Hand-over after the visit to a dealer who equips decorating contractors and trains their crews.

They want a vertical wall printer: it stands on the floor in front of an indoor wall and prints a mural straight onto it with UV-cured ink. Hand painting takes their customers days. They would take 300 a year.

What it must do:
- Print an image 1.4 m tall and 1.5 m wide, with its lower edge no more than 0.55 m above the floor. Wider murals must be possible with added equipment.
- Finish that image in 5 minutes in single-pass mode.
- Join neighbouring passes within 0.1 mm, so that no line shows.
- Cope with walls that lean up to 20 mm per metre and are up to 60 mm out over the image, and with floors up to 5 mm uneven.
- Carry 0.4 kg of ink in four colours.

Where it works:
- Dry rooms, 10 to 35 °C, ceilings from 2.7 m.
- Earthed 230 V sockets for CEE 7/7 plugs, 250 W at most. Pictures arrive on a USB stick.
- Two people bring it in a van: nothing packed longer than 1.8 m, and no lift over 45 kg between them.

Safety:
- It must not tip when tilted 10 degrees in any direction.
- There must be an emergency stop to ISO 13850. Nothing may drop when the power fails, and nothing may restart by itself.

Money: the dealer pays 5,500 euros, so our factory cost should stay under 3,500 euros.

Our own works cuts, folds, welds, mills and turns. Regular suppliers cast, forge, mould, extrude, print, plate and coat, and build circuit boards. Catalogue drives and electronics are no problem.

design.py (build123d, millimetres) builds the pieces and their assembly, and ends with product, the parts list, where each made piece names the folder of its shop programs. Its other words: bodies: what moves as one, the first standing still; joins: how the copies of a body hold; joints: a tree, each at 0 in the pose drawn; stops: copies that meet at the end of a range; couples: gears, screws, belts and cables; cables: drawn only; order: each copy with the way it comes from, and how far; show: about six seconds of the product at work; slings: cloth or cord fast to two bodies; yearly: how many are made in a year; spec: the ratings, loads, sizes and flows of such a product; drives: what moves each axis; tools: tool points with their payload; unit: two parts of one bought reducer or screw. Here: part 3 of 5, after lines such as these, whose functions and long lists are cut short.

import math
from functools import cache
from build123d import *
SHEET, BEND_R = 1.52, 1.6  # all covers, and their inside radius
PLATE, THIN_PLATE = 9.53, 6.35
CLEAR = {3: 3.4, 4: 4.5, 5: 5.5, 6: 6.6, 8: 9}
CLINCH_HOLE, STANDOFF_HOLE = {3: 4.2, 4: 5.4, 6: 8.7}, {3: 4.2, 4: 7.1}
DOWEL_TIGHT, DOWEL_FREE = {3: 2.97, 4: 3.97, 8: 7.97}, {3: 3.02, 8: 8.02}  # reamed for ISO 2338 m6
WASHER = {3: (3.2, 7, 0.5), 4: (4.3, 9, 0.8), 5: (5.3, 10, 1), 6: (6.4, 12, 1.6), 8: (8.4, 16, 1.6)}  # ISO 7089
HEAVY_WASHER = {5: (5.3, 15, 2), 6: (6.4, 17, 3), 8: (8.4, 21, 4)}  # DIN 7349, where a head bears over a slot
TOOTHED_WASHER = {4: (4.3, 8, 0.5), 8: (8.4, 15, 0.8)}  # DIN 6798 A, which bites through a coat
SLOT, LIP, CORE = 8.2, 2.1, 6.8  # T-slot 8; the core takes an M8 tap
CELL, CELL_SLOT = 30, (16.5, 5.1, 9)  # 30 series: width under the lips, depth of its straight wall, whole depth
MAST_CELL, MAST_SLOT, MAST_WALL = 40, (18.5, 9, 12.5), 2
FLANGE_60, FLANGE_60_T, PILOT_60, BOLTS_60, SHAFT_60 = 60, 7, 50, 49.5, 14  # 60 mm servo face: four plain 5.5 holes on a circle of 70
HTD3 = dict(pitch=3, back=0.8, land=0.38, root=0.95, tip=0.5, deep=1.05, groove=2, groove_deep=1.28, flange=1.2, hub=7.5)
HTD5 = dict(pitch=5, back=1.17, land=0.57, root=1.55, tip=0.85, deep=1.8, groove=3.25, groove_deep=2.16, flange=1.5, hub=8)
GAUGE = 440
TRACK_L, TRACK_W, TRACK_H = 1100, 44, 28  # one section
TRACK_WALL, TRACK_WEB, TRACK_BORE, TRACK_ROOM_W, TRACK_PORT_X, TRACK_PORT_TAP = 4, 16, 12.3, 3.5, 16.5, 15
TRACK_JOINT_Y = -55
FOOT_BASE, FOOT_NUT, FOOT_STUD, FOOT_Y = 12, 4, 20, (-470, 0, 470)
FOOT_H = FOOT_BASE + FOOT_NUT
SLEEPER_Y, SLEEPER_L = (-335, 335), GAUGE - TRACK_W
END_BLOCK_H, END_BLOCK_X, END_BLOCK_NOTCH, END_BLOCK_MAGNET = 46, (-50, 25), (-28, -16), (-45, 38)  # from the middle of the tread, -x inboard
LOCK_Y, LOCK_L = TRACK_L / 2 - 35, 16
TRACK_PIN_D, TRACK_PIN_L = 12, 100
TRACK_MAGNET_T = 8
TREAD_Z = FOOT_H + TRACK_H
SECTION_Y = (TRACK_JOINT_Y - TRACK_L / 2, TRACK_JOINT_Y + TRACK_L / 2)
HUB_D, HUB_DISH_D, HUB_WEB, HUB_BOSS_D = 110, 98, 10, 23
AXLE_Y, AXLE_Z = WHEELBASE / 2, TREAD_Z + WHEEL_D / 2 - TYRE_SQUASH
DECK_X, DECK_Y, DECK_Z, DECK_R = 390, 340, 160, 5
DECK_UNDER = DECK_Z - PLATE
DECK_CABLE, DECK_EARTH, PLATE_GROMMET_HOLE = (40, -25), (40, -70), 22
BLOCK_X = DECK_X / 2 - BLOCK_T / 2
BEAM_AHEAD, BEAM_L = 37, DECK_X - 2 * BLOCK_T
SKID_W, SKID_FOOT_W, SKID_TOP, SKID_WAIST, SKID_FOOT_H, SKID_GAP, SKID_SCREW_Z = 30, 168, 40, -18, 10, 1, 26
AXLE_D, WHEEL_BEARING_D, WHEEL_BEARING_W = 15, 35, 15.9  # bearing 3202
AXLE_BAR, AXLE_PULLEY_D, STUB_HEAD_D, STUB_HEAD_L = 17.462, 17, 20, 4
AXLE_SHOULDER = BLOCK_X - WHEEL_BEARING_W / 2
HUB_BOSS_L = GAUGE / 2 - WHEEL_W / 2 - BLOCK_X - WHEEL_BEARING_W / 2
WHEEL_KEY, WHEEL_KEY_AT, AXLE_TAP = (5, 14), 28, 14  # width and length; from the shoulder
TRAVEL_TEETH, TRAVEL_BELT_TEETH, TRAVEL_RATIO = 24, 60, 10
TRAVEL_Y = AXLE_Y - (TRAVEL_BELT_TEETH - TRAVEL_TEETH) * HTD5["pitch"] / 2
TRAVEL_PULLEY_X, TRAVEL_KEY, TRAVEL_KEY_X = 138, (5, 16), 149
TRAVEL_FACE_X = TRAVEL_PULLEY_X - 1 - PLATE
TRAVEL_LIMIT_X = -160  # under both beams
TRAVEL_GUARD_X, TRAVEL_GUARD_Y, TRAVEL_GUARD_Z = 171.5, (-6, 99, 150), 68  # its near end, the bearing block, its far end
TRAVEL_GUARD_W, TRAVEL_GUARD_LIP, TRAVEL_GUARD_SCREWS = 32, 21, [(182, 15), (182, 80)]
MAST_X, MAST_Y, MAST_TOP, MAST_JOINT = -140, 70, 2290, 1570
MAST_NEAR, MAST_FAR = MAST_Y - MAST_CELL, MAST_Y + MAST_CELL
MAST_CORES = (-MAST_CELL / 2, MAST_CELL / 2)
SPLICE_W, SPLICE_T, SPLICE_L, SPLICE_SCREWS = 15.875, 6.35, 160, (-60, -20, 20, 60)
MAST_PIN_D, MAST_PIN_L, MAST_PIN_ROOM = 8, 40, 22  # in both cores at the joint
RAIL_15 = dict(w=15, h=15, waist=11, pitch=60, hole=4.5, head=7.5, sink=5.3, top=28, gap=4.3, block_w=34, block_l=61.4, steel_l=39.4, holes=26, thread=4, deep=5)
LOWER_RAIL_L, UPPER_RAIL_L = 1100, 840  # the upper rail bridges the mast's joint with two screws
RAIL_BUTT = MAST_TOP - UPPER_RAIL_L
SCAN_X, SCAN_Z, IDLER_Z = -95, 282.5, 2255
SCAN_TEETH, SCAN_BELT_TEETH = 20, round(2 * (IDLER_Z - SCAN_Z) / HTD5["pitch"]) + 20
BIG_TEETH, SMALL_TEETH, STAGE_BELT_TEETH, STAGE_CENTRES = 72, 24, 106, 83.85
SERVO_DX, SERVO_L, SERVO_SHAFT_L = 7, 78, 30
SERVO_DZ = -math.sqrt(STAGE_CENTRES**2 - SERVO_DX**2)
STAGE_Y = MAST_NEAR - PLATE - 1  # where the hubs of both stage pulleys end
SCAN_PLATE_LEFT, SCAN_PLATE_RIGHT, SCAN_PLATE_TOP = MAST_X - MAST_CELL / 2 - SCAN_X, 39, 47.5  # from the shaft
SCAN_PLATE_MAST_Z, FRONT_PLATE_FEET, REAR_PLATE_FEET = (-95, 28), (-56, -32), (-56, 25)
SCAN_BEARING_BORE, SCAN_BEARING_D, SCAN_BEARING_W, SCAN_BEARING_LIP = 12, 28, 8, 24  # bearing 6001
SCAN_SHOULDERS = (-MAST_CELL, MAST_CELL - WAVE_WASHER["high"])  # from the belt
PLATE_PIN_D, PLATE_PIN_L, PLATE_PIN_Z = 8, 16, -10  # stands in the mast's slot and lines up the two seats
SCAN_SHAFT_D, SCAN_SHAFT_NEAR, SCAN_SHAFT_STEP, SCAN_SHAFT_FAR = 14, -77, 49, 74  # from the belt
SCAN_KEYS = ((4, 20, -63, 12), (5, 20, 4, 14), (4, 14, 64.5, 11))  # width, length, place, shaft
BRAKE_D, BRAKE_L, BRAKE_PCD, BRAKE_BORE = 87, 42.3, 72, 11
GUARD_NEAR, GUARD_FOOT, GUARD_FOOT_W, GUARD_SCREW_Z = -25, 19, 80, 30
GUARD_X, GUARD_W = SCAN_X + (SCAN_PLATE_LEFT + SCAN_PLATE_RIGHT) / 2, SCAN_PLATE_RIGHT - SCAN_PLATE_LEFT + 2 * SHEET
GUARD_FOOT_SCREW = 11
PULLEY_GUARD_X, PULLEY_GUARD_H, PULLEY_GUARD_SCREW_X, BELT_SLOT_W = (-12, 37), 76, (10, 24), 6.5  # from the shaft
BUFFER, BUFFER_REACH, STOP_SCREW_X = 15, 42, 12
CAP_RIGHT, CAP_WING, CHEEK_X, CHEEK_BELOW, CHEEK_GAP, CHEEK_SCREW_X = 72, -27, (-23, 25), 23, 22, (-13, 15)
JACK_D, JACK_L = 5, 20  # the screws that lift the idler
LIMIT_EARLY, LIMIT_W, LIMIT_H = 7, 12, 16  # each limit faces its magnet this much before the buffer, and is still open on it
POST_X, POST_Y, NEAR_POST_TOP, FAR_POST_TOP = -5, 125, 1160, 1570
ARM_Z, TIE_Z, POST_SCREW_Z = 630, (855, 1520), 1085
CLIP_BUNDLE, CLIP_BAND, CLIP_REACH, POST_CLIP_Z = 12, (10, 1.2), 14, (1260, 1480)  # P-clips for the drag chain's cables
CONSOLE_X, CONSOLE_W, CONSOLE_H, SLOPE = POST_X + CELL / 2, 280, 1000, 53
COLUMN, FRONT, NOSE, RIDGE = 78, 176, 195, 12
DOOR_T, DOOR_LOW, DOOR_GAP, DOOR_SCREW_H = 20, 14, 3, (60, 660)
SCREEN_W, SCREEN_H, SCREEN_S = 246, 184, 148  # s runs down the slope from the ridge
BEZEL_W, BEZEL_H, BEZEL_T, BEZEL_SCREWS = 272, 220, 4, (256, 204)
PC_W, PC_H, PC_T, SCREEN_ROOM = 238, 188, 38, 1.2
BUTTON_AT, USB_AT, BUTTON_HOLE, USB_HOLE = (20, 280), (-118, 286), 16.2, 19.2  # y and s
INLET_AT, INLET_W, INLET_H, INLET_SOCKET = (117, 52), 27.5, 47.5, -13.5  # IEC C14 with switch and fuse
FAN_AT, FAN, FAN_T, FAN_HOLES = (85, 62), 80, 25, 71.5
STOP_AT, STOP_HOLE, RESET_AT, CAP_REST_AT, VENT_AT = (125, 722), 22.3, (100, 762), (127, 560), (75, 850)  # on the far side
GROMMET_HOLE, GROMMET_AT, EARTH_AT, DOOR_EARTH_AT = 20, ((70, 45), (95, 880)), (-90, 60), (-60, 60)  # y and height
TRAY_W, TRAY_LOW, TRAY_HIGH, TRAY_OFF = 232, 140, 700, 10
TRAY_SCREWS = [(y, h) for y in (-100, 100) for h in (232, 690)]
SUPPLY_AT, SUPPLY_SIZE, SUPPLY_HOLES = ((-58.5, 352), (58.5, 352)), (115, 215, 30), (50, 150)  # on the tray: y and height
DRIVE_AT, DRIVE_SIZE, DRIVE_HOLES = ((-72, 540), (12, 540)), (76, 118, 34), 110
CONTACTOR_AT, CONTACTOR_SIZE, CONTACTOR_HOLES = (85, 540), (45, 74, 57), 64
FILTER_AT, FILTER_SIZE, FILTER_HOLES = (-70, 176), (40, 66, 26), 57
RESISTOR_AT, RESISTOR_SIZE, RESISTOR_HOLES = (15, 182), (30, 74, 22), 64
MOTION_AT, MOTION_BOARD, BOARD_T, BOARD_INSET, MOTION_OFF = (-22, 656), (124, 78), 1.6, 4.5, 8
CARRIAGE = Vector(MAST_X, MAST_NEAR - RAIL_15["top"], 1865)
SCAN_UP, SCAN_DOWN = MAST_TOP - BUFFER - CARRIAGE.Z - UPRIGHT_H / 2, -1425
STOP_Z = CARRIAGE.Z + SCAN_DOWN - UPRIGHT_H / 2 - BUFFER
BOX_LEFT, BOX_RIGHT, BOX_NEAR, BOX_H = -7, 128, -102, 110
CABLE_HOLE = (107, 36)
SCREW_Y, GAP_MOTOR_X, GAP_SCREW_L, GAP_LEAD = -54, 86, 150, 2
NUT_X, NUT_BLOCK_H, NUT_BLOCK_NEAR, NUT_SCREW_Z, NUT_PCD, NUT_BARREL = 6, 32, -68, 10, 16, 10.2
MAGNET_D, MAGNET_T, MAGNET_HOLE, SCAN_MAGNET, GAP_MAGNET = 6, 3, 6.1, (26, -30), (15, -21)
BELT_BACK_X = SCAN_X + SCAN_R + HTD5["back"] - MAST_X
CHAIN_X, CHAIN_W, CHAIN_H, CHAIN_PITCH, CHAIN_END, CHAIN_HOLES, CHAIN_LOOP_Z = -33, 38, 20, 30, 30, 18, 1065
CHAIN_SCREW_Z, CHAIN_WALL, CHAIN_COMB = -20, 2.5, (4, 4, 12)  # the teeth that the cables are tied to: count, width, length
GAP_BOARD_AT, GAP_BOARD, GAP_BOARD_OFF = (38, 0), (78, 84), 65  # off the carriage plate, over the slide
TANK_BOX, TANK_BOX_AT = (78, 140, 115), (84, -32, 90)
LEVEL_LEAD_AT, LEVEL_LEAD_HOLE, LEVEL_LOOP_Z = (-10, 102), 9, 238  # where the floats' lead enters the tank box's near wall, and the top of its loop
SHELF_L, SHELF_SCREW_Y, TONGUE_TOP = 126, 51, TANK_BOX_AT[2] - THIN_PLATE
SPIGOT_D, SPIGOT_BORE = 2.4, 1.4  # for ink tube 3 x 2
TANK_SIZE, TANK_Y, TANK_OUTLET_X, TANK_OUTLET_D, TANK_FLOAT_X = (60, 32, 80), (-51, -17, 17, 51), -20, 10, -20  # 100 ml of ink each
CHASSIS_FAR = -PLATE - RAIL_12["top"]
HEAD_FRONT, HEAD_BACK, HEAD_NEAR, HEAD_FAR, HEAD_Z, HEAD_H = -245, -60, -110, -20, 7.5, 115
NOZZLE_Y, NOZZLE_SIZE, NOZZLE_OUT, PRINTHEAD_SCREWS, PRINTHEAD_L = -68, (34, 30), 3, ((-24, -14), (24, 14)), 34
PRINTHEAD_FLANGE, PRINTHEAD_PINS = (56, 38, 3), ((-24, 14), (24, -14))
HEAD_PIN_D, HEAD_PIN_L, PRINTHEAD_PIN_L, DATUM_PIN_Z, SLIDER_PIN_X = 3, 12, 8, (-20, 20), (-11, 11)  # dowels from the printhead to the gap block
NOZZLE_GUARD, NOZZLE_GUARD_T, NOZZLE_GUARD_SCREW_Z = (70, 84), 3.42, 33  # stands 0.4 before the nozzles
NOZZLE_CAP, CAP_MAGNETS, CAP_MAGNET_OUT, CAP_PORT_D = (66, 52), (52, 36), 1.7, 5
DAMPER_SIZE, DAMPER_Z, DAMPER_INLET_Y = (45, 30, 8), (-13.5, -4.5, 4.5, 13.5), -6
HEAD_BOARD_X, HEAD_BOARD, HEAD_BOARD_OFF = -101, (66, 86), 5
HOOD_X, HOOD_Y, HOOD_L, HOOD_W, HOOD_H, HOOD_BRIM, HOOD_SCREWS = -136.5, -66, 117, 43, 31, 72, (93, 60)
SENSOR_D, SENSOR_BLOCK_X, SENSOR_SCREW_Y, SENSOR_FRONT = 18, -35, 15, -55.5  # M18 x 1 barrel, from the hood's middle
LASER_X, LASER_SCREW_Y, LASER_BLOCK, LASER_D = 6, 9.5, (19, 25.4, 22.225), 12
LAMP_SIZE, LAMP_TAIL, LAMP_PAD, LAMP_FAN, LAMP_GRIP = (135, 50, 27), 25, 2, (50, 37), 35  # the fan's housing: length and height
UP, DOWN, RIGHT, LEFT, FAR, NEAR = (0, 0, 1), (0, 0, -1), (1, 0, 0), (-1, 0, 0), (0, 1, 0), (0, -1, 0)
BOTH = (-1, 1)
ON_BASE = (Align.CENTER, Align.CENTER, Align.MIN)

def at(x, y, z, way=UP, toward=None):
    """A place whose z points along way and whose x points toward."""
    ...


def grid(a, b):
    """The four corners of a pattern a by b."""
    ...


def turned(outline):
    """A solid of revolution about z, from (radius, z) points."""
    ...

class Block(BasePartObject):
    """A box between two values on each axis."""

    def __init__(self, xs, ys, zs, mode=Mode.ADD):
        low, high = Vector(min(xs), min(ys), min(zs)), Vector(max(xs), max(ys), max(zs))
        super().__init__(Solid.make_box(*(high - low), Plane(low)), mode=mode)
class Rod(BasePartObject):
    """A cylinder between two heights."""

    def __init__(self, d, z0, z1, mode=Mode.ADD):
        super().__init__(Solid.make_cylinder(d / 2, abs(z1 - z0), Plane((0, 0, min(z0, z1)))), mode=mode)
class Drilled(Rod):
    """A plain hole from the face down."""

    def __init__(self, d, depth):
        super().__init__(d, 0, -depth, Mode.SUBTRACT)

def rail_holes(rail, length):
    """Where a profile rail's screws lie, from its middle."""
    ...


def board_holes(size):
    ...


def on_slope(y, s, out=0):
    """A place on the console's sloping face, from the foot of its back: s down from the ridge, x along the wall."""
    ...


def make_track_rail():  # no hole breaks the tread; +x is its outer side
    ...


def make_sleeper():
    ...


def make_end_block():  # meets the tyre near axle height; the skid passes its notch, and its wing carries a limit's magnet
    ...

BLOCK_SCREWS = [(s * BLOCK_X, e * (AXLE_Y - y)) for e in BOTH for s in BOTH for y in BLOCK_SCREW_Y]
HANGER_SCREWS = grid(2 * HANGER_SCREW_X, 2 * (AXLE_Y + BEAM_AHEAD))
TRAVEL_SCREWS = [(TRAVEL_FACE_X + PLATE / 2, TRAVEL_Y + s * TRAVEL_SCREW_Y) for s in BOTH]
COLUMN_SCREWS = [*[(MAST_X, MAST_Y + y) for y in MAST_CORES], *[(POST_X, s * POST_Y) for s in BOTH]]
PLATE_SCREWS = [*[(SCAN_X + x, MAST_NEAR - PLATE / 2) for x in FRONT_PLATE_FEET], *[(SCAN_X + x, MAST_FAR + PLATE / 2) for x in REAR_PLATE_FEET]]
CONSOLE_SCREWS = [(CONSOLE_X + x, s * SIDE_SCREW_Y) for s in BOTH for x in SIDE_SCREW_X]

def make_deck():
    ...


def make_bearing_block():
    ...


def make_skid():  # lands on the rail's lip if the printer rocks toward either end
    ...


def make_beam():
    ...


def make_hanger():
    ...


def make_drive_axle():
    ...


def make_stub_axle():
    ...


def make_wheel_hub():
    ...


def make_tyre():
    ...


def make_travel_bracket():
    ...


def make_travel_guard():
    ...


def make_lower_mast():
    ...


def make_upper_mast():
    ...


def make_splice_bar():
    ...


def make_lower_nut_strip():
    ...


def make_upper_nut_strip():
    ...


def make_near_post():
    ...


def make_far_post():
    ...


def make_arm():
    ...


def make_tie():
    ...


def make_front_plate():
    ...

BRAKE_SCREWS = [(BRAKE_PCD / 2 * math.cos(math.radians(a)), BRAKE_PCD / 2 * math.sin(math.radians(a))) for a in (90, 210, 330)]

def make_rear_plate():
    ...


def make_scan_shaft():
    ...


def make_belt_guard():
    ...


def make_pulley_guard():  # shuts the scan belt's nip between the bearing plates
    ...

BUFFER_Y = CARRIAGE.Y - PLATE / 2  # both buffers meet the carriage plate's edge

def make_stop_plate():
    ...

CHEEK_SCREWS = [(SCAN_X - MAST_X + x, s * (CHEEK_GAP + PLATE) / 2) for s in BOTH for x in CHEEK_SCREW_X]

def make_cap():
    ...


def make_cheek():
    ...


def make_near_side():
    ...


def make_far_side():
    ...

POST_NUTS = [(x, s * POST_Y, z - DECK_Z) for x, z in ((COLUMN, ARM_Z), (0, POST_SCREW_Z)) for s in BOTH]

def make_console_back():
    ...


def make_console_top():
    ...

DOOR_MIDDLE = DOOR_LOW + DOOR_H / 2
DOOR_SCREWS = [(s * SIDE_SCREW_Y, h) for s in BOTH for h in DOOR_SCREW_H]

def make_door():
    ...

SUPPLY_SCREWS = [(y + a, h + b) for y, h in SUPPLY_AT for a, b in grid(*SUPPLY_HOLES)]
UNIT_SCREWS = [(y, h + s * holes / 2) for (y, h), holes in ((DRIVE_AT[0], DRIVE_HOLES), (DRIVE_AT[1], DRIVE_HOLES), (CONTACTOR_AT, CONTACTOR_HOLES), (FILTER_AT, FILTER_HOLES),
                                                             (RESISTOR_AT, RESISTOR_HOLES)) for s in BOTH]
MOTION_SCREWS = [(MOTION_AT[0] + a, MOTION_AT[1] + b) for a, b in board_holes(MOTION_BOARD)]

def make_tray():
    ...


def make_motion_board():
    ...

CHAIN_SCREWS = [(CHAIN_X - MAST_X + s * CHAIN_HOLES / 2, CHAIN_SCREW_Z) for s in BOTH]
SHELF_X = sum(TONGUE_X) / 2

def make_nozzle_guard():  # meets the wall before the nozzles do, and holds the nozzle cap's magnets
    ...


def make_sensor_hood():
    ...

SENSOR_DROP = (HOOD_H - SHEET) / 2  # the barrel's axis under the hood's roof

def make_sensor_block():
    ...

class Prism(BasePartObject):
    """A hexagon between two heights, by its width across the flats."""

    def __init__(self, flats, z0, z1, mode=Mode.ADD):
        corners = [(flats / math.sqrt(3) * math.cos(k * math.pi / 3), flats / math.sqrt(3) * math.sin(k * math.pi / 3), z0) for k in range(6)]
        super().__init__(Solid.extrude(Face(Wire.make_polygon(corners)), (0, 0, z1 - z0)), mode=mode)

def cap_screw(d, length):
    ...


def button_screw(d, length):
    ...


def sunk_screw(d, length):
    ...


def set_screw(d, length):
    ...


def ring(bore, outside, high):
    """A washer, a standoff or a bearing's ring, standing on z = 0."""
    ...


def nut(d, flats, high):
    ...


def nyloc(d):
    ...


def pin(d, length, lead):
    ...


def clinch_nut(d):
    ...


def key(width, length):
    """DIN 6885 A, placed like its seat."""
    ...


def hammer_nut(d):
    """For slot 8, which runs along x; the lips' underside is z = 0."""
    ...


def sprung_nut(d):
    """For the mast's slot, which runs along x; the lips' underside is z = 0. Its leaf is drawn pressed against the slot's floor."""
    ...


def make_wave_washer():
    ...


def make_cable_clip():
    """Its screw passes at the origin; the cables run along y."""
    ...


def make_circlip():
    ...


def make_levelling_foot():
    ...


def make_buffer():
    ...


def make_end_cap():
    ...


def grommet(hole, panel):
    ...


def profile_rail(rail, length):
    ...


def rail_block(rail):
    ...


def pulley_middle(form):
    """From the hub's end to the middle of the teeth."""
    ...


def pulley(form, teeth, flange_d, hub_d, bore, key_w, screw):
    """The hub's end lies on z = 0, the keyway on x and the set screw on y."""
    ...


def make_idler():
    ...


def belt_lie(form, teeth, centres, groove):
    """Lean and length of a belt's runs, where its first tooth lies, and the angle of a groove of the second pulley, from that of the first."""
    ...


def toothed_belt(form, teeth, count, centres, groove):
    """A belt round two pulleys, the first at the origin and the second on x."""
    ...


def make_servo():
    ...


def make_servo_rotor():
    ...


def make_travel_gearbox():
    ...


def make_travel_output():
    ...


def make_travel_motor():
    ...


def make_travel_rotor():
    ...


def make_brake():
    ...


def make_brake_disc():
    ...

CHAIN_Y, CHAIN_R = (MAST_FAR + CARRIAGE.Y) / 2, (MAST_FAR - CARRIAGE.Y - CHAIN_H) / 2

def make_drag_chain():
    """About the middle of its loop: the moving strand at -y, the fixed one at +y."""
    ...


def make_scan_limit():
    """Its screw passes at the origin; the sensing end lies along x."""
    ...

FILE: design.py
def make_lamp():
    """Its pad lies on z = 0, round the two screws; it shines along -x."""
    (length, width, high), (fan_l, fan_h) = LAMP_SIZE, LAMP_FAN
    front, middle, bottom = LAMP_TAIL - length, -LAMP_PAD - high / 2, -LAMP_PAD - fan_h
    with BuildPart() as lamp:
        Block((front, LAMP_TAIL - fan_l), (-width / 2, width / 2), (-LAMP_PAD, -LAMP_PAD - high))
        Block((LAMP_TAIL - fan_l, LAMP_TAIL), (-width / 2, width / 2), (-LAMP_PAD, bottom))  # the fan's housing
        fillet(lamp.edges().filter_by(Axis.X), 2)
        Block((-15, 15), (-15, 15), (0, -LAMP_PAD))
        with Locations(*[(front + 24 + 6 * k, s * (width / 2 - 4), middle) for k in range(10) for s in BOTH]):
            Box(3, 8, high - 9, mode=Mode.SUBTRACT)  # between the heat sink's fins
        with Locations(at(LAMP_TAIL, 0, bottom + fan_h / 2, RIGHT)):
            Drilled(fan_h - 7, 4)  # the fan's inlet
        Block((front, front + 2), (4 - width / 2, width / 2 - 4), (middle - 11, middle + 11), Mode.SUBTRACT)
        with Locations(*[(0, s * LASER_SCREW_Y, 0) for s in BOTH]):
            Drilled(CLEAR[3], LAMP_GRIP)
            Rod(6.5, -LAMP_GRIP, bottom, Mode.SUBTRACT)
    return lamp.part


def make_lamp_window():
    length, width, high = LAMP_SIZE
    with BuildPart() as window:
        with Locations((LAMP_TAIL - length, 0, -LAMP_PAD - high / 2)):
            Box(4, width - 8, 22)
    return window.part


def make_printhead():
    """Its flange lies on z = 0, the nozzles look down."""
    with BuildPart() as head:
        with BuildSketch():
            RectangleRounded(*NOZZLE_SIZE, 3.2)
        extrude(amount=-THIN_PLATE - NOZZLE_OUT)
        with BuildSketch():
            RectangleRounded(*PRINTHEAD_FLANGE[:2], 3)
            for places, d in ((PRINTHEAD_SCREWS, CLEAR[3]), (PRINTHEAD_PINS, DOWEL_FREE[HEAD_PIN_D])):
                with Locations(*places):
                    Circle(d / 2, mode=Mode.SUBTRACT)
        extrude(amount=PRINTHEAD_FLANGE[2])
        Block((-18, 18), (-19, 19), (PRINTHEAD_FLANGE[2], PRINTHEAD_L))
        with Locations(*[(0, y, PRINTHEAD_L) for y in DAMPER_Z]):
            Rod(3, 0, 7)  # ink spikes
        with Locations(*[(0, y / 2, -THIN_PLATE - NOZZLE_OUT) for y in DAMPER_Z]):
            Box(25.4, 0.6, 0.4, mode=Mode.SUBTRACT)  # rows of nozzles
    return head.part


@cache
def make_damper():
    length, width, thick = DAMPER_SIZE
    with BuildPart() as damper:
        Box(width, thick, length, align=ON_BASE)
        fillet(damper.edges().filter_by(Axis.Y), 3)
        Rod(3, 0, 8, Mode.SUBTRACT)
        with Locations((DAMPER_INLET_Y, 0, length)):
            Rod(SPIGOT_D, 0, 8)
            Rod(SPIGOT_BORE, 0, 8, Mode.SUBTRACT)
    return damper.part


def make_head_board():
    with BuildPart() as board:
        Block((-HEAD_BOARD[0] / 2, HEAD_BOARD[0] / 2), (-HEAD_BOARD[1] / 2, HEAD_BOARD[1] / 2), (HEAD_BOARD_OFF, HEAD_BOARD_OFF + BOARD_T))
        with Locations((0, 0, HEAD_BOARD_OFF + BOARD_T)):
            Block((-30, -24), (-18, 18), (0, 5))  # ribbon socket
            Block((-12, 10), (-30, -8), (0, 9))  # amplifier's heat sink
            Block((-10, 6), (6, 22), (0, 2))
            Block((18, 32), (14, 32), (0, 11))  # data and 24 V socket
        with Locations(*board_holes(HEAD_BOARD)):
            Rod(6, 0, HEAD_BOARD_OFF)
            Rod(3.2, 0, HEAD_BOARD_OFF + BOARD_T, Mode.SUBTRACT)
    return board.part


TANK_BOSS, TANK_SPOUT, TANK_GLAND = 3, 15, 4


@cache
def make_ink_tank():
    """About its outlet, whose boss stands on z = 0."""
    length, width, high = TANK_SIZE
    with BuildPart() as tank:
        with Locations((-TANK_OUTLET_X, 0, TANK_BOSS)):
            Box(length, width, high, align=ON_BASE)
            fillet(tank.edges().filter_by(Axis.Z), 4)
            Block((2 - length / 2, length / 2 - 2), (2 - width / 2, width / 2 - 2), (2, high - 2), Mode.SUBTRACT)
            Rod(22, high, high + 4)
            Rod(27, high + 4, high + 18)  # vented cap
            Rod(1, high - 2, high + 18, Mode.SUBTRACT)
            with Locations((TANK_FLOAT_X, 0)):  # float switch
                Rod(7, high, high + TANK_GLAND)
                Rod(5, 8, high)
                Rod(14, 10, 24)
        Rod(18, 0, TANK_BOSS)
        Rod(TANK_OUTLET_D, 0, -8)
        Rod(SPIGOT_D, -8, -TANK_SPOUT)
        Rod(SPIGOT_BORE, -TANK_SPOUT, TANK_BOSS + 2, Mode.SUBTRACT)
    return tank.part


def make_cap_port():  # ISO 80369-7, with its stopper in
    with BuildPart() as port:
        add(turned([(0, -5), (CAP_PORT_D / 2, -5), (CAP_PORT_D / 2, 3), (3.3, 3), (3.3, 7), (5, 7), (5, 16), (0, 16)]))
        Prism(8, 0, 3)
        Rod(2, -5, 12, Mode.SUBTRACT)
    return port.part


# ================================================================ bought electrics; the face that seats is z = 0
def make_panel_pc():
    with BuildPart() as pc:
        with BuildSketch():
            RectangleRounded(BEZEL_W, BEZEL_H, 5)
            with Locations(*grid(*BEZEL_SCREWS)):
                Circle(CLEAR[3] / 2, mode=Mode.SUBTRACT)
        extrude(amount=BEZEL_T)
        with BuildSketch():
            RectangleRounded(PC_W, PC_H, 4)
        extrude(amount=-PC_T)
        with Locations((0, 0, BEZEL_T - 1.5)):
            Box(SCREEN_W + 2 * SCREEN_ROOM, SCREEN_H + 2 * SCREEN_ROOM, 1.5, align=ON_BASE, mode=Mode.SUBTRACT)
    return pc.part


def make_screen():
    with BuildPart() as screen:
        Block((-SCREEN_W / 2, SCREEN_W / 2), (-SCREEN_H / 2, SCREEN_H / 2), (BEZEL_T - 1.5, BEZEL_T - 0.3))
    return screen.part


@cache
def make_power_button():
    with BuildPart() as button:
        add(turned([(0, 2.3), (6, 2.3), (6, 2), (8, 2), (9, 1), (9, 0), (8, 0), (8, -15), (7, -15), (7, -26), (0, -26)]))
    return button.part


def make_usb_socket():
    with BuildPart() as socket:
        add(turned([(0, 2.5), (10, 2.5), (11, 1.5), (11, 0), (9.5, 0), (9.5, -14), (8, -14), (8, -24), (0, -24)]))
        Block((-6, 6), (-2.25, 2.25), (2.5, -9), Mode.SUBTRACT)  # USB type A
    return socket.part


def make_usb_stick():
    with BuildPart() as stick:
        Block((-9, 9), (-4.5, 4.5), (3.5, 42))
        fillet(stick.edges().filter_by(Axis.Z), 3)
        Block((-6, 6), (-2.27, 2.27), (3.5, -9))
    return stick.part


C13 = [(-12.3, -8.3), (12.3, -8.3), (12.3, 3.3), (7.3, 8.3), (-7.3, 8.3), (-12.3, 3.3)]  # IEC 60320
CONNECTOR_L = 52


def make_inlet():
    with BuildPart() as inlet:
        with BuildSketch():
            RectangleRounded(INLET_W + 3.5, INLET_H + 4, 2)
        extrude(amount=3)
        with BuildSketch():
            RectangleRounded(INLET_W - 0.4, INLET_H - 0.4, 2.3)
        extrude(amount=-24)
        with BuildSketch(Plane.XY.offset(3)):
            with Locations((0, INLET_SOCKET)):
                Polygon(*C13, align=None)
        extrude(amount=-16.5, mode=Mode.SUBTRACT)
        Block((-11.5, 11.5), (-3.2, 3.8), (3, 3.6))  # fuse drawer
        with BuildSketch(Plane.XZ):
            for s in BOTH:  # snaps
                Polygon((s * (INLET_W / 2 - 0.5), -SHEET - 0.1), (s * (INLET_W / 2 + 0.6), -SHEET - 0.1), (s * (INLET_W / 2 - 0.5), -SHEET - 7), align=None)
        extrude(amount=4, both=True)
    return inlet.part


def make_rocker():
    with BuildPart() as rocker:
        with BuildSketch(Plane.XZ.offset(-14)):
            Polygon((-8.8, 3), (8.8, 3), (8.8, 6.5), (0, 4.2), (-8.8, 4), align=None)
        extrude(amount=6.3, both=True)
    return rocker.part


def make_cord_connector():
    with BuildPart() as connector:
        with BuildSketch(Plane.XY.offset(3)):
            Polygon(*C13, align=None)
            offset(amount=0.02, kind=Kind.INTERSECTION)  # the inlet grips it
        extrude(amount=-16.5)
        Block((-13, 13), (-9, 9), (4, 30))
        Block((-7, 7), (-8, 8), (3, 4))
        add(turned([(0, 30), (7, 30), (4.5, CONNECTOR_L), (0, CONNECTOR_L)]))
    return connector.part


PLUG_D, PLUG_L = 39.5, 62


def make_mains_plug():  # CEE 7/7
    with BuildPart() as plug:
        add(turned([(0, 0), (18.4, 0), (18.4, 17.5), (PLUG_D / 2, 17.5), (PLUG_D / 2, 21), (9, 38), (6, 38), (4.5, PLUG_L), (0, PLUG_L)]))
        with GridLocations(19, 0, 2, 1):
            Rod(4.8, 0, -19)
    return plug.part


def make_stop_body():
    with BuildPart() as body:
        Rod(29.5, 0, 11)
        Rod(22, 0, -13)
    return body.part


def make_stop_head():
    with BuildPart() as head:
        Rod(40, 20, 39)
        fillet(head.edges().sort_by(Axis.Z)[-1], 9.5)
        Rod(18, 11, 20)
    return head.part


def make_stop_contacts():
    with BuildPart() as contacts:
        Block((-14.75, 14.75), (-14.75, 14.75), (-13, -19))
        with GridLocations(0, 10, 1, 2):
            Block((-19, 19), (-4.85, 4.85), (-19, -47))
    return contacts.part


def make_fan():
    with BuildPart() as fan:
        with BuildSketch():
            RectangleRounded(FAN, FAN, 4)
            Circle(38.2, mode=Mode.SUBTRACT)
            with Locations(*grid(FAN_HOLES, FAN_HOLES)):
                Circle(2.15, mode=Mode.SUBTRACT)
        extrude(amount=FAN_T)
        Rod(35, 0, FAN_T - 2)
        with PolarLocations(0, 4, 45):
            Block((17, 39), (-2, 2), (0, 3))
        with PolarLocations(26, 7), Locations(Location((0, 0, 14), (40, 0, 0))):
            Box(22, 20, 1.2)
    return fan.part


@cache
def make_supply():
    width, length, high = SUPPLY_SIZE
    with BuildPart() as supply:
        Box(width, length, high, align=ON_BASE)
        Block((2 - width / 2, width / 2 - 2), (-length / 2, 17 - length / 2), (8, high), Mode.SUBTRACT)
        Block((-44, 44), (2 - length / 2, 15 - length / 2), (8, 20))  # nine screw terminals
        with Locations((0, 10, high)), GridLocations(10, 0, 10, 1):
            Box(4, length - 55, 1.6, mode=Mode.SUBTRACT)  # vents
        with Locations(*grid(*SUPPLY_HOLES)):
            Rod(4, 0, 4.5, Mode.SUBTRACT)
    return supply.part


EAR_T = 2


def eared_case(size, holes, terminals):
    """A case between two screw ears, with a row of terminals at each end of its face."""
    width, length, high = size
    with BuildPart() as unit:
        Box(width, length, EAR_T, align=ON_BASE)
        Box(width, holes - 10, high - 6, align=ON_BASE)
        with Locations(*[(0, s * (holes / 2 - 12), high - 6) for s in BOTH]):
            Box(terminals, 10, 6, align=ON_BASE)
        with GridLocations(0, holes, 1, 2):
            Rod(CLEAR[4], 0, EAR_T, Mode.SUBTRACT)
    return unit.part


# ================================================================ places
SIDES = (LEFT, RIGHT)
RAILS = [at(s * GAUGE / 2, y, FOOT_H, UP, (s, 0, 0)) for y in SECTION_Y for s in BOTH]
TRACK_ENDS = [(y + e * TRACK_L / 2, e) for y, e in zip(SECTION_Y, BOTH)]
END_BLOCKS = [at(s * GAUGE / 2, y + (e + s) * PLATE / 2, TREAD_Z, (0, -s, 0), (s, 0, 0)) for y, e in TRACK_ENDS for s in BOTH]
SHOULDERS = [at(s * AXLE_SHOULDER, e * AXLE_Y, AXLE_Z, (s, 0, 0)) for e in BOTH for s in BOTH]  # near left, near right, far left, far right
HUB_FACE = WHEEL_BEARING_W + HUB_BOSS_L + HUB_WEB
BEAM_Y, BEAM_TOP = AXLE_Y + BEAM_AHEAD, AXLE_Z + CELL / 2
FEET = [(s * GAUGE / 2, y + dy, FOOT_BASE) for y in SECTION_Y for s in BOTH for dy in FOOT_Y]
SKIDS = [at(s * DECK_X / 2, e * BEAM_Y, AXLE_Z, (s, 0, 0), (0, s, 0)) for e in BOTH for s in BOTH]  # in the order of the shoulders
DRIVE_AXLE = at(0, AXLE_Y, AXLE_Z, RIGHT)
TRAVEL_DRIVE = at(TRAVEL_FACE_X, TRAVEL_Y, AXLE_Z, RIGHT)
TRAVEL_PULLEYS = [at(TRAVEL_PULLEY_X, y, AXLE_Z, RIGHT) for y in (AXLE_Y, TRAVEL_Y)]
MAST_LEFT, MAST_RIGHT = MAST_X - MAST_CELL / 2, MAST_X + MAST_CELL / 2
SPLICES = [at(MAST_LEFT + LIP, MAST_Y + y, MAST_JOINT, LEFT) for y in MAST_CORES] + [at(MAST_RIGHT - LIP, MAST_Y + MAST_CORES[1], MAST_JOINT, RIGHT)]
LOWER_RAIL, UPPER_RAIL = (at(MAST_X, MAST_NEAR, z, NEAR, UP) for z in (RAIL_BUTT - LOWER_RAIL_L / 2, RAIL_BUTT + UPPER_RAIL_L / 2))
RAIL_SCREWS = [rail * Pos(x, 0, RAIL_15["h"] - RAIL_15["sink"]) for rail, length in ((LOWER_RAIL, LOWER_RAIL_L), (UPPER_RAIL, UPPER_RAIL_L)) for x in rail_holes(RAIL_15, length)]
PLATE_NUTS = [at(MAST_X, MAST_Y + s * MAST_CELL, SCAN_Z + z, (0, s, 0), UP) for s in BOTH for z in SCAN_PLATE_MAST_Z]
TIE_NUTS = [at(MAST_X, MAST_FAR, z, FAR, UP) for z in TIE_Z]
CHAIN_NUTS = [at(CHAIN_X + s * CHAIN_HOLES / 2, MAST_FAR, TIE_Z[1], NEAR) for s in BOTH]
LIMIT_Z = [CARRIAGE.Z + SCAN_MAGNET[1] + z for z in (SCAN_DOWN + LIMIT_EARLY, SCAN_UP - LIMIT_EARLY)]
LIMIT_NUTS = [at(MAST_RIGHT, MAST_Y + MAST_CORES[0], z, RIGHT) for z in LIMIT_Z]
TRAVEL_LIMIT_NUTS = [at(TRAVEL_LIMIT_X, e * BEAM_Y, AXLE_Z - CELL / 2, DOWN, (-e, 0, 0)) for e in BOTH]
CLIP_NUTS = [at(POST_X, POST_Y - CELL / 2, z, NEAR, UP) for z in POST_CLIP_Z]
UNDER_LIPS = Pos(0, 0, -LIP)
SCAN_SHAFT = at(SCAN_X, MAST_Y, SCAN_Z, FAR, UP)
SCAN_BEARINGS = [at(SCAN_X, MAST_Y + y, SCAN_Z, way) for y, way in zip(SCAN_SHOULDERS, (NEAR, FAR))]
SCAN_PULLEY, BIG_PULLEY = at(SCAN_X, MAST_Y + pulley_middle(HTD5), SCAN_Z, NEAR, UP), at(SCAN_X, STAGE_Y, SCAN_Z, NEAR, UP)
SERVO = at(SCAN_X + SERVO_DX, MAST_NEAR, SCAN_Z + SERVO_DZ, NEAR)

STAGE_ANGLE = math.degrees(math.atan2(SERVO_DZ, SERVO_DX))
STAGE = (HTD3, (BIG_TEETH, SMALL_TEETH), STAGE_CENTRES, 90 - STAGE_ANGLE)
SERVO_ROTOR = SERVO * Rot(0, 0, STAGE_ANGLE + belt_lie(*STAGE)[3] % (360 / SMALL_TEETH))
SMALL_PULLEY = SERVO_ROTOR * Pos(0, 0, MAST_NEAR - STAGE_Y)
BRAKE = at(SCAN_X, MAST_FAR + PLATE, SCAN_Z, FAR, LEFT)
IDLER = at(SCAN_X, MAST_Y, IDLER_Z, FAR, UP)
IDLER_OUT = CHEEK_GAP / 2 + PLATE
POST_BOLTS = [at(POST_X - CELL / 2, y, DECK_Z + h, LEFT) for _, y, h in POST_NUTS]

CONSOLE = Pos(CONSOLE_X, 0, DECK_Z)
TRAY = CONSOLE * at(COLUMN + TRAY_OFF, 0, 0, RIGHT, FAR)
PANEL_PC = CONSOLE * on_slope(0, SCREEN_S)
BUTTON, USB = CONSOLE * on_slope(*BUTTON_AT), CONSOLE * on_slope(*USB_AT)
INLET = CONSOLE * at(INLET_AT[0], -CONSOLE_W / 2, INLET_AT[1], NEAR)
STOP = CONSOLE * at(STOP_AT[0], CONSOLE_W / 2, STOP_AT[1], FAR)
RESET, CAP_REST = (CONSOLE * at(x, CONSOLE_W / 2, h, FAR) for x, h in (RESET_AT, CAP_REST_AT))
PARKED_CAP = CAP_REST * Pos(0, 0, NOZZLE_GUARD_T + CAP_MAGNET_OUT)
FAN_PLACE = CONSOLE * at(FAN_AT[0], CONSOLE_W / 2 - SHEET, FAN_AT[1], NEAR)
EARTH = CONSOLE * at(0, *EARTH_AT, RIGHT)
DOOR_EARTH = CONSOLE * at(FRONT + DOOR_T, *DOOR_EARTH_AT, LEFT)
BEHIND_SHEET = at(0, 0, -SHEET, DOWN)  # a nut on the back of a panel whose face is z = 0
PLUG_AT = (150, -760, PLUG_D / 2)

SLIDE = Pos(CARRIAGE)
PLATE_BACK = SLIDE * at(0, 0, 0, NEAR)  # x as in the product, y up, z toward the viewer
COVER = SLIDE * at(0, BOX_NEAR, 0, FAR)
BELT_ARM = SLIDE * at(BELT_BACK_X, 0, 0, RIGHT, FAR)
GAP_BOARD_PLACE = PLATE_BACK * Pos(*GAP_BOARD_AT, PLATE + GAP_BOARD_OFF)
GAP_MOTOR = SLIDE * at(GAP_MOTOR_X, SCREW_Y, 0, LEFT)
NUT_BLOCK = SLIDE * at(NUT_X, SCREW_Y, 0, RIGHT, FAR)
TANKS, SHELF = SLIDE * Pos(TANK_BOX_AT), SLIDE * Pos(SHELF_X, TANK_BOX_AT[1], TONGUE_TOP)
LEVEL_GROMMET = TANKS * at(LEVEL_LEAD_AT[0], -TANK_BOX[1] / 2, LEVEL_LEAD_AT[1], NEAR)
CHASSIS = SLIDE * at(0, CHASSIS_FAR, 0, NEAR)
DATUM = SLIDE * at(HEAD_FRONT, NOZZLE_Y, HEAD_Z, RIGHT, FAR)
GUARD_FACE = SLIDE * at(HEAD_FRONT, NOZZLE_Y, HEAD_Z, LEFT, NEAR)
HOODS = [SLIDE * at(HOOD_X, HOOD_Y, HEAD_Z + s * HEAD_H / 2, (0, 0, s)) for s in (1, -1)]  # upper, lower
BARRELS = [hood * at(SENSOR_BLOCK_X, 0, SENSOR_DROP, RIGHT, FAR) for hood in HOODS]
LASER, LAMP = HOODS[0] * Pos(LASER_X, 0, HOOD_H), HOODS[1] * at(LASER_X, 0, HOOD_H, DOWN)


def set_screw_at(form, shaft_r, length):
    """A pulley's set screw, with its tip on the shaft."""
    return at(0, shaft_r + length, form["hub"] / 2, FAR)


if __name__ == "__main__":
    track_rail, sleeper, end_block, bearing_block, beam, hanger = make_track_rail(), make_sleeper(), make_end_block(), make_bearing_block(), make_beam(), make_hanger()
    stub_axle, wheel_hub, tyre, splice_bar, arm, tie, cheek = make_stub_axle(), make_wheel_hub(), make_tyre(), make_splice_bar(), make_arm(), make_tie(), make_cheek()
    nozzle_guard, skid, sensor_hood, sensor_block, scan_block, drive = make_nozzle_guard(), make_skid(), make_sensor_hood(), make_sensor_block(), rail_block(RAIL_15), eared_case(DRIVE_SIZE, DRIVE_HOLES, 66)
    assembly = Compound(children=[
        *[place * track_rail for place in RAILS],  # Track rail
        *[at(0, y + dy, FOOT_H + TRACK_H / 2, RIGHT) * sleeper for y in SECTION_Y for dy in SLEEPER_Y],  # Sleeper
        *[at(s * (GAUGE + TRACK_W) / 2, y + dy + e * CELL / 2, FOOT_H + TRACK_H / 2, (s, 0, 0)) * button_screw(8, 60) for y in SECTION_Y for s in BOTH for dy in SLEEPER_Y for e in BOTH],  # Sleeper screw
        *[Pos(place) * make_levelling_foot() for place in FEET],  # Levelling foot
        *[Pos(place) * nut(8, 13, FOOT_NUT) for place in FEET],  # Foot nut
        *[at(s * GAUGE / 2, TRACK_JOINT_Y - TRACK_PIN_L / 2, FOOT_H + TRACK_H / 2, FAR) * pin(TRACK_PIN_D, TRACK_PIN_L, 1.2) for s in BOTH],  # Track pin
        *[at(s * ((GAUGE + TRACK_PIN_D) / 2 + LOCK_L), y - e * LOCK_Y, FOOT_H + TRACK_H / 2, (s, 0, 0)) * set_screw(6, LOCK_L) for y, e in zip(SECTION_Y, BOTH) for s in BOTH],  # Lock screw
        *[place * end_block for place in END_BLOCKS],  # End block
        *[at(s * GAUGE / 2 + k * TRACK_PORT_X, y + e * PLATE, FOOT_H + TRACK_H / 2, (0, e, 0)) * button_screw(6, 20) for y, e in TRACK_ENDS for s in BOTH for k in BOTH],  # End block screw
        *[at(-GAUGE / 2 - END_BLOCK_MAGNET[0], y, TREAD_Z + END_BLOCK_MAGNET[1], (0, e, 0)) * pin(MAGNET_D, TRACK_MAGNET_T, 0.15) for y, e in TRACK_ENDS],  # Track magnet

        Pos(0, 0, DECK_UNDER) * make_deck(),  # Deck-1
        *[at(s * BLOCK_X, e * AXLE_Y, AXLE_Z, UP, (-e, 0, 0)) * bearing_block for e in BOTH for s in BOTH],  # Bearing block
        *[Pos(x, y, DECK_Z) * sunk_screw(6, 20) for x, y in BLOCK_SCREWS],  # Block screw
        *[at(0, e * BEAM_Y, AXLE_Z, RIGHT) * beam for e in BOTH],  # Beam
        *[place * skid for place in SKIDS],  # Skid
        *[place * Pos(0, 0, THIN_PLATE) * sunk_screw(8, 50) for place in SKIDS],  # Beam screw
        *[place * Pos(0, SKID_SCREW_Z, THIN_PLATE) * sunk_screw(8, 20) for place in SKIDS],  # Skid screw
        *[Pos(0, e * BEAM_Y, BEAM_TOP) * hanger for e in BOTH],  # Hanger
        *[Pos(x, y, BEAM_TOP - LIP) * hammer_nut(6) for x, y in HANGER_SCREWS],  # Hanger nut
        *[Pos(x, y, DECK_Z) * button_screw(6, 45) for x, y in HANGER_SCREWS],  # Hanger screw
        *[place * ring(23, WHEEL_BEARING_D, WHEEL_BEARING_W) for place in SHOULDERS],  # Wheel bearing outer
        *[place * ring(AXLE_D, 22.5, WHEEL_BEARING_W) for place in SHOULDERS],  # Wheel bearing inner
        *[place * Pos(0, 0, z) * make_circlip() for z in (-1.5, WHEEL_BEARING_W) for place in SHOULDERS],  # Circlip
        *[place * stub_axle for place in SHOULDERS[:2]],  # Stub axle
        DRIVE_AXLE * make_drive_axle(),  # Drive axle-1
        *[place * at(AXLE_D / 2, 0, WHEEL_KEY_AT, RIGHT) * key(*WHEEL_KEY) for place in SHOULDERS],  # Wheel key
        *[place * Pos(0, 0, GAUGE / 2 - AXLE_SHOULDER) * wheel_hub for place in SHOULDERS],  # Wheel hub
        *[place * Pos(0, 0, GAUGE / 2 - AXLE_SHOULDER) * tyre for place in SHOULDERS],  # Tyre
        *[place * Pos(0, 0, HUB_FACE) * ring(6.4, 18, 1.6) for place in SHOULDERS],  # Wheel washer
        *[place * Pos(0, 0, HUB_FACE + 1.6) * cap_screw(6, 12) for place in SHOULDERS],  # Wheel screw
        at(TRAVEL_FACE_X, TRAVEL_Y, AXLE_Z, RIGHT, FAR) * make_travel_bracket(),  # Travel bracket-1
        *[Pos(x, y, DECK_Z) * ring(*HEAVY_WASHER[5]) for x, y in TRAVEL_SCREWS],  # Bracket washer
        *[Pos(x, y, DECK_Z + HEAVY_WASHER[5][2]) * cap_screw(5, 20) for x, y in TRAVEL_SCREWS],  # Bracket screw
        TRAVEL_DRIVE * make_travel_gearbox(),  # Travel gearbox-1
        TRAVEL_DRIVE * make_travel_output(),  # Travel output-1
        TRAVEL_DRIVE * make_travel_motor(),  # Travel motor-1
        TRAVEL_DRIVE * make_travel_rotor(),  # Travel rotor-1
        *[TRAVEL_DRIVE * Pos(x, y, PLATE) * cap_screw(5, 25) for x, y in grid(BOLTS_60, BOLTS_60)],  # Gearbox screw
        *[TRAVEL_DRIVE * at(x, y, -FLANGE_60_T, DOWN) * nyloc(5) for x, y in grid(BOLTS_60, BOLTS_60)],  # Gearbox nut
        *[at(TRAVEL_KEY_X, y, AXLE_Z + d / 2) * key(*TRAVEL_KEY) for y, d in ((AXLE_Y, AXLE_PULLEY_D), (TRAVEL_Y, SHAFT_60))],  # Travel key
        TRAVEL_PULLEYS[0] * pulley(HTD5, TRAVEL_TEETH, 42, 29, AXLE_PULLEY_D, 5, 5),  # Axle pulley-1
        TRAVEL_PULLEYS[1] * pulley(HTD5, TRAVEL_TEETH, 42, 27, SHAFT_60, 5, 5),  # Gearbox pulley-1
        *[place * set_screw_at(HTD5, d / 2, 6) * set_screw(5, 6) for place, d in zip((*TRAVEL_PULLEYS, SCAN_PULLEY), (AXLE_PULLEY_D, SHAFT_60, SCAN_SHAFT_D))],  # Pulley screw
        at(TRAVEL_PULLEY_X + pulley_middle(HTD5), AXLE_Y, AXLE_Z, RIGHT, NEAR) * toothed_belt(HTD5, (TRAVEL_TEETH, TRAVEL_TEETH), TRAVEL_BELT_TEETH, AXLE_Y - TRAVEL_Y, 90),  # Travel belt-1
        Pos(TRAVEL_GUARD_X, 0, TRAVEL_GUARD_Z) * make_travel_guard(),  # Travel guard-1
        *[at(x, y, DECK_UNDER - SHEET, DOWN) * clinch_nut(4) for x, y in TRAVEL_GUARD_SCREWS],  # Travel guard nut
        *[Pos(x, y, DECK_Z) * button_screw(4, 14) for x, y in TRAVEL_GUARD_SCREWS],  # Travel guard screw
        *[place * Rot(0, 0, 90) * make_scan_limit() for place in TRAVEL_LIMIT_NUTS],  # Travel limit
        *[place * grommet(PLATE_GROMMET_HOLE, PLATE) for place in (Pos(*DECK_CABLE, DECK_Z), SLIDE * at(CABLE_HOLE[0], 0, CABLE_HOLE[1], FAR))],  # Plate grommet

        Pos(MAST_X, MAST_Y, DECK_Z) * make_lower_mast(),  # Lower mast-1
        Pos(MAST_X, MAST_Y, MAST_JOINT) * make_upper_mast(),  # Upper mast-1
        *[Pos(MAST_X, MAST_Y + y, MAST_JOINT - MAST_PIN_L / 2) * pin(MAST_PIN_D, MAST_PIN_L, 0.8) for y in MAST_CORES],  # Mast dowel
        Pos(POST_X, -POST_Y, DECK_Z) * make_near_post(),  # Near post-1
        Pos(POST_X, POST_Y, DECK_Z) * make_far_post(),  # Far post-1
        *[at(x, y, DECK_UNDER, DOWN) * ring(*TOOTHED_WASHER[8]) for x, y in COLUMN_SCREWS],  # Column washer
        *[at(x, y, DECK_UNDER - TOOTHED_WASHER[8][2], DOWN) * cap_screw(8, 30) for x, y in COLUMN_SCREWS],  # Column screw
        *[place * splice_bar for place in SPLICES],  # Splice bar
        *[place * Pos(x, 0, LIP + 10 - MAST_SLOT[2]) * set_screw(6, 10) for place in SPLICES for x in SPLICE_SCREWS],  # Splice screw
        LOWER_RAIL * UNDER_LIPS * make_lower_nut_strip(),  # Lower nut strip-1
        UPPER_RAIL * UNDER_LIPS * make_upper_nut_strip(),  # Upper nut strip-1
        LOWER_RAIL * profile_rail(RAIL_15, LOWER_RAIL_L),  # Lower rail-1
        UPPER_RAIL * profile_rail(RAIL_15, UPPER_RAIL_L),  # Upper rail-1
        *[place * cap_screw(4, 16) for place in RAIL_SCREWS],  # Rail screw
        *[at(MAST_LEFT, POST_Y, z, RIGHT) * tie for z in TIE_Z],  # Tie
        *[place * UNDER_LIPS * sprung_nut(6) for place in (*PLATE_NUTS, *TIE_NUTS)],  # Mast nut
        *[place * Pos(0, 0, CELL) * ring(*HEAVY_WASHER[6]) for place in TIE_NUTS],  # Tie washer
        *[place * Pos(0, 0, CELL + HEAVY_WASHER[6][2]) * button_screw(6, 40) for place in TIE_NUTS],  # Tie screw
        *[at(POST_X + CELL / 2, POST_Y, z, RIGHT) * ring(*HEAVY_WASHER[8]) for z in TIE_Z],  # Tie end washer
        *[at(POST_X + CELL / 2 + HEAVY_WASHER[8][2], POST_Y, z, RIGHT) * button_screw(8, 50) for z in TIE_Z],  # Tie end screw
        *[place * make_end_cap() for place in (Pos(POST_X, -POST_Y, NEAR_POST_TOP), Pos(POST_X, POST_Y, FAR_POST_TOP), *(at(MAST_LEFT, POST_Y, z, LEFT) for z in TIE_Z))],  # End cap

        at(SCAN_X, MAST_NEAR, SCAN_Z, NEAR) * make_front_plate(),  # Front plate-1
        at(SCAN_X, MAST_FAR + PLATE, SCAN_Z, NEAR) * make_rear_plate(),  # Rear plate-1
        *[place * Pos(0, 0, PLATE) * cap_screw(6, 16) for place in PLATE_NUTS],  # Plate screw
        *[at(x, y, DECK_UNDER, DOWN) * cap_screw(5, 20) for x, y in PLATE_SCREWS],  # Plate foot screw
        *[at(MAST_X, MAST_Y + s * (MAST_CELL + PLATE), SCAN_Z + PLATE_PIN_Z, (0, -s, 0)) * pin(PLATE_PIN_D, PLATE_PIN_L, 0.8) for s in BOTH],  # Plate dowel
        *[place * ring(17.7, SCAN_BEARING_D, SCAN_BEARING_W) for place in SCAN_BEARINGS],  # Scan bearing outer
        *[place * ring(SCAN_BEARING_BORE, 17.1, SCAN_BEARING_W) for place in SCAN_BEARINGS],  # Scan bearing inner
        SCAN_BEARINGS[1] * Pos(0, 0, SCAN_BEARING_W) * make_wave_washer(),  # Wave washer-1
        SCAN_SHAFT * make_scan_shaft(),  # Scan shaft-1
        SCAN_SHAFT * at(SCAN_KEYS[0][3] / 2, 0, SCAN_KEYS[0][2], RIGHT) * key(*SCAN_KEYS[0][:2]),  # Stage key-1
        SCAN_SHAFT * at(SCAN_KEYS[1][3] / 2, 0, SCAN_KEYS[1][2], RIGHT) * key(*SCAN_KEYS[1][:2]),  # Scan key-1
        SCAN_SHAFT * at(SCAN_KEYS[2][3] / 2, 0, SCAN_KEYS[2][2], RIGHT) * key(*SCAN_KEYS[2][:2]),  # Brake key-1
        SCAN_PULLEY * pulley(HTD5, SCAN_TEETH, 36, 26, SCAN_SHAFT_D, 5, 5),  # Scan pulley-1
        BIG_PULLEY * pulley(HTD3, BIG_TEETH, 74, 28, SCAN_BEARING_BORE, 4, 4),  # Big pulley-1
        SMALL_PULLEY * pulley(HTD3, SMALL_TEETH, 26, 26, SHAFT_60, 0, 4),  # Servo pulley-1
        *[place * set_screw_at(HTD3, r, 6) * set_screw(4, 6) for place, r in ((BIG_PULLEY, SCAN_BEARING_BORE / 2), (SMALL_PULLEY, SHAFT_60 / 2 - 1))],  # Stage screw
        at(SCAN_X, STAGE_Y - pulley_middle(HTD3), SCAN_Z, NEAR) * Rot(0, 0, STAGE_ANGLE) * toothed_belt(*STAGE[:2], STAGE_BELT_TEETH, *STAGE[2:]),  # Stage belt-1
        SERVO * make_servo(),  # Servo-1
        SERVO_ROTOR * make_servo_rotor(),  # Servo rotor-1
        *[SERVO * Pos(x, y, PLATE) * ring(*WASHER[5]) for x, y in grid(BOLTS_60, BOLTS_60)],  # Servo washer
        *[SERVO * at(x, y, -FLANGE_60_T, DOWN) * cap_screw(5, 25) for x, y in grid(BOLTS_60, BOLTS_60)],  # Servo screw
        *[SERVO * Pos(x, y, PLATE + WASHER[5][2]) * nyloc(5) for x, y in grid(BOLTS_60, BOLTS_60)],  # Servo nut
        BRAKE * make_brake(),  # Brake-1
        BRAKE * make_brake_disc(),  # Brake disc-1
        *[BRAKE * Pos(x, y, BRAKE_L) * cap_screw(4, 50) for x, y in BRAKE_SCREWS],  # Brake screw
        Pos(GUARD_X, GUARD_NEAR, DECK_Z) * make_belt_guard(),  # Belt guard-1
        *[place * button_screw(4, 8) for place in (*(at(GUARD_X + s * GUARD_W / 2, MAST_NEAR - PLATE / 2, SCAN_Z + GUARD_SCREW_Z, (s, 0, 0)) for s in BOTH), Pos(GUARD_X, GUARD_NEAR - GUARD_FOOT_SCREW, DECK_Z + SHEET))],  # Guard screw
        Pos(SCAN_X, MAST_Y, SCAN_Z + SCAN_PLATE_TOP) * make_pulley_guard(),  # Pulley guard-1
        *[Pos(SCAN_X + x, MAST_FAR + PLATE / 2, SCAN_Z + SCAN_PLATE_TOP + SHEET) * button_screw(4, 8) for x in PULLEY_GUARD_SCREW_X],  # Pulley guard screw
        Pos(MAST_X, MAST_NEAR, STOP_Z - PLATE) * make_stop_plate(),  # Stop plate-1
        *[Pos(MAST_X + s * STOP_SCREW_X, MAST_NEAR - PLATE / 2, STOP_Z) * cap_screw(5, 20) for s in BOTH],  # Stop plate screw
        *[at(MAST_X, BUFFER_Y, z, way) * make_buffer() for z, way in ((STOP_Z, UP), (MAST_TOP, DOWN))],  # Buffer
        Pos(MAST_X, MAST_Y, MAST_TOP) * make_cap(),  # Cap-1
        *[Pos(MAST_X, MAST_Y + y, MAST_TOP + PLATE) * sunk_screw(8, 30) for y in MAST_CORES],  # Cap screw
        *[at(SCAN_X, MAST_Y + y, IDLER_Z, NEAR) * cheek for y in (-CHEEK_GAP / 2, IDLER_OUT)],  # Cheek
        *[Pos(MAST_X + x, MAST_Y + y, MAST_TOP + PLATE) * sunk_screw(5, 20) for x, y in CHEEK_SCREWS],  # Cheek screw
        IDLER * Rot(0, 0, belt_lie(HTD5, (SCAN_TEETH, SCAN_TEETH), IDLER_Z - SCAN_Z, 0)[3]) * make_idler(),  # Idler-1
        IDLER * Pos(0, 0, -CHEEK_GAP / 2) * ring(8.05, 12, CHEEK_GAP),  # Idler sleeve-1
        *[IDLER * at(0, 0, s * IDLER_OUT, (0, 0, s)) * ring(*WASHER[8]) for s in BOTH],  # Idler washer
        IDLER * at(0, 0, -IDLER_OUT - WASHER[8][2], DOWN) * button_screw(8, 55),  # Idler bolt-1
        IDLER * Pos(0, 0, IDLER_OUT + WASHER[8][2]) * nyloc(8),  # Idler nut-1
        *[at(SCAN_X, MAST_Y + s * (CHEEK_GAP + PLATE) / 2, IDLER_Z - 4 - JACK_L, DOWN) * set_screw(JACK_D, JACK_L) for s in BOTH],  # Tension screw
        SCAN_SHAFT * toothed_belt(HTD5, (SCAN_TEETH, SCAN_TEETH), SCAN_BELT_TEETH, IDLER_Z - SCAN_Z, 0),  # Scan belt-1
        *[place * Rot(0, 0, 90) * make_scan_limit() for place in LIMIT_NUTS],  # Scan limit
        *[place * UNDER_LIPS * hammer_nut(4) for place in (*LIMIT_NUTS, *CHAIN_NUTS, *TRAVEL_LIMIT_NUTS, *CLIP_NUTS)],  # Slot nut
        *[place * Pos(0, 0, LIMIT_W) * cap_screw(4, 20) for place in (*LIMIT_NUTS, *TRAVEL_LIMIT_NUTS)],  # Limit screw
        Pos(CHAIN_X, CHAIN_Y, CHAIN_LOOP_Z) * make_drag_chain(),  # Drag chain-1
        *[place * Pos(0, 0, CHAIN_WALL) * button_screw(4, 10) for place in (*CHAIN_NUTS, *(SLIDE * at(x, 0, z, FAR) for x, z in CHAIN_SCREWS))],  # Chain screw
        *[place * Rot(0, 0, -90) * make_cable_clip() for place in CLIP_NUTS],  # Cable clip
        *[place * Pos(0, 0, 2 * CLIP_BAND[1]) * button_screw(4, 10) for place in CLIP_NUTS],  # Clip screw

        CONSOLE * make_console_back(),  # Console back-1
        CONSOLE * make_console_top(),  # Console top-1
        CONSOLE * Pos(0, -CONSOLE_W / 2, 0) * make_near_side(),  # Near side-1
        CONSOLE * Pos(0, CONSOLE_W / 2, 0) * make_far_side(),  # Far side-1
        *[Pos(x, y, DECK_Z + SHEET) * cap_screw(5, 10) for x, y in CONSOLE_SCREWS],  # Console screw
        *[at(CONSOLE_X, s * POST_Y, ARM_Z, RIGHT) * arm for s in BOTH],  # Arm
        *[CONSOLE * at(x + SHEET, y, h, RIGHT) * clinch_nut(6) for x, y, h in POST_NUTS],  # Post nut
        *[place * ring(*HEAVY_WASHER[6]) for place in POST_BOLTS],  # Post washer
        *[place * Pos(0, 0, HEAVY_WASHER[6][2]) * cap_screw(6, 120) for place in POST_BOLTS[:2]],  # Arm screw
        *[place * Pos(0, 0, HEAVY_WASHER[6][2]) * button_screw(6, 40) for place in POST_BOLTS[2:]],  # Post screw
        CONSOLE * at(FRONT + DOOR_T, 0, DOOR_MIDDLE, LEFT) * make_door(),  # Door-1
        *[CONSOLE * at(FRONT - SHEET, y, h, RIGHT) * ring(4, STANDOFF_HOLE[4], DOOR_T) for y, h in DOOR_SCREWS],  # Door standoff
        *[CONSOLE * at(FRONT + DOOR_T, y, h, RIGHT) * button_screw(4, 10) for y, h in DOOR_SCREWS],  # Door screw
        TRAY * make_tray(),  # Tray-1
        *[TRAY * Pos(y, h, -TRAY_OFF) * ring(4, STANDOFF_HOLE[4], TRAY_OFF) for y, h in TRAY_SCREWS],  # Tray standoff
        *[TRAY * Pos(y, h, SHEET) * button_screw(4, 8) for y, h in TRAY_SCREWS],  # Tray screw
        TRAY * Pos(*SUPPLY_AT[0], SHEET) * make_supply(),  # Drive supply-1
        TRAY * Pos(*SUPPLY_AT[1], SHEET) * make_supply(),  # Control supply-1
        *[TRAY * at(y, h, 0, DOWN) * button_screw(4, 5) for y, h in SUPPLY_SCREWS],  # Supply screw
        TRAY * Pos(*DRIVE_AT[0], SHEET) * drive,  # Stepper driver-1
        TRAY * Pos(*DRIVE_AT[1], SHEET) * drive,  # Servo driver-1
        TRAY * Pos(*CONTACTOR_AT, SHEET) * eared_case(CONTACTOR_SIZE, CONTACTOR_HOLES, 41),  # Contactor-1
        TRAY * Pos(*FILTER_AT, SHEET) * eared_case(FILTER_SIZE, FILTER_HOLES, 28),  # Mains filter-1
        TRAY * Pos(*RESISTOR_AT, SHEET) * eared_case(RESISTOR_SIZE, RESISTOR_HOLES, 20),  # Braking resistor-1
        *[TRAY * at(y, h, 0, DOWN) * clinch_nut(4) for y, h in UNIT_SCREWS],  # Unit nut
        *[TRAY * Pos(y, h, SHEET + EAR_T) * button_screw(4, 8) for y, h in UNIT_SCREWS],  # Unit screw
        TRAY * Pos(*MOTION_AT, MOTION_OFF) * make_motion_board(),  # Motion board-1
        *[TRAY * Pos(y, h, 0) * ring(3, STANDOFF_HOLE[3], MOTION_OFF) for y, h in MOTION_SCREWS],  # Motion standoff
        *[TRAY * Pos(y, h, MOTION_OFF + BOARD_T) * button_screw(3, 6) for y, h in MOTION_SCREWS],  # Motion screw

        PANEL_PC * make_panel_pc(),  # Panel PC-1
        PANEL_PC * make_screen(),  # Screen-1
        *[PANEL_PC * Pos(x, y) * BEHIND_SHEET * clinch_nut(3) for x, y in grid(*BEZEL_SCREWS)],  # Bezel nut
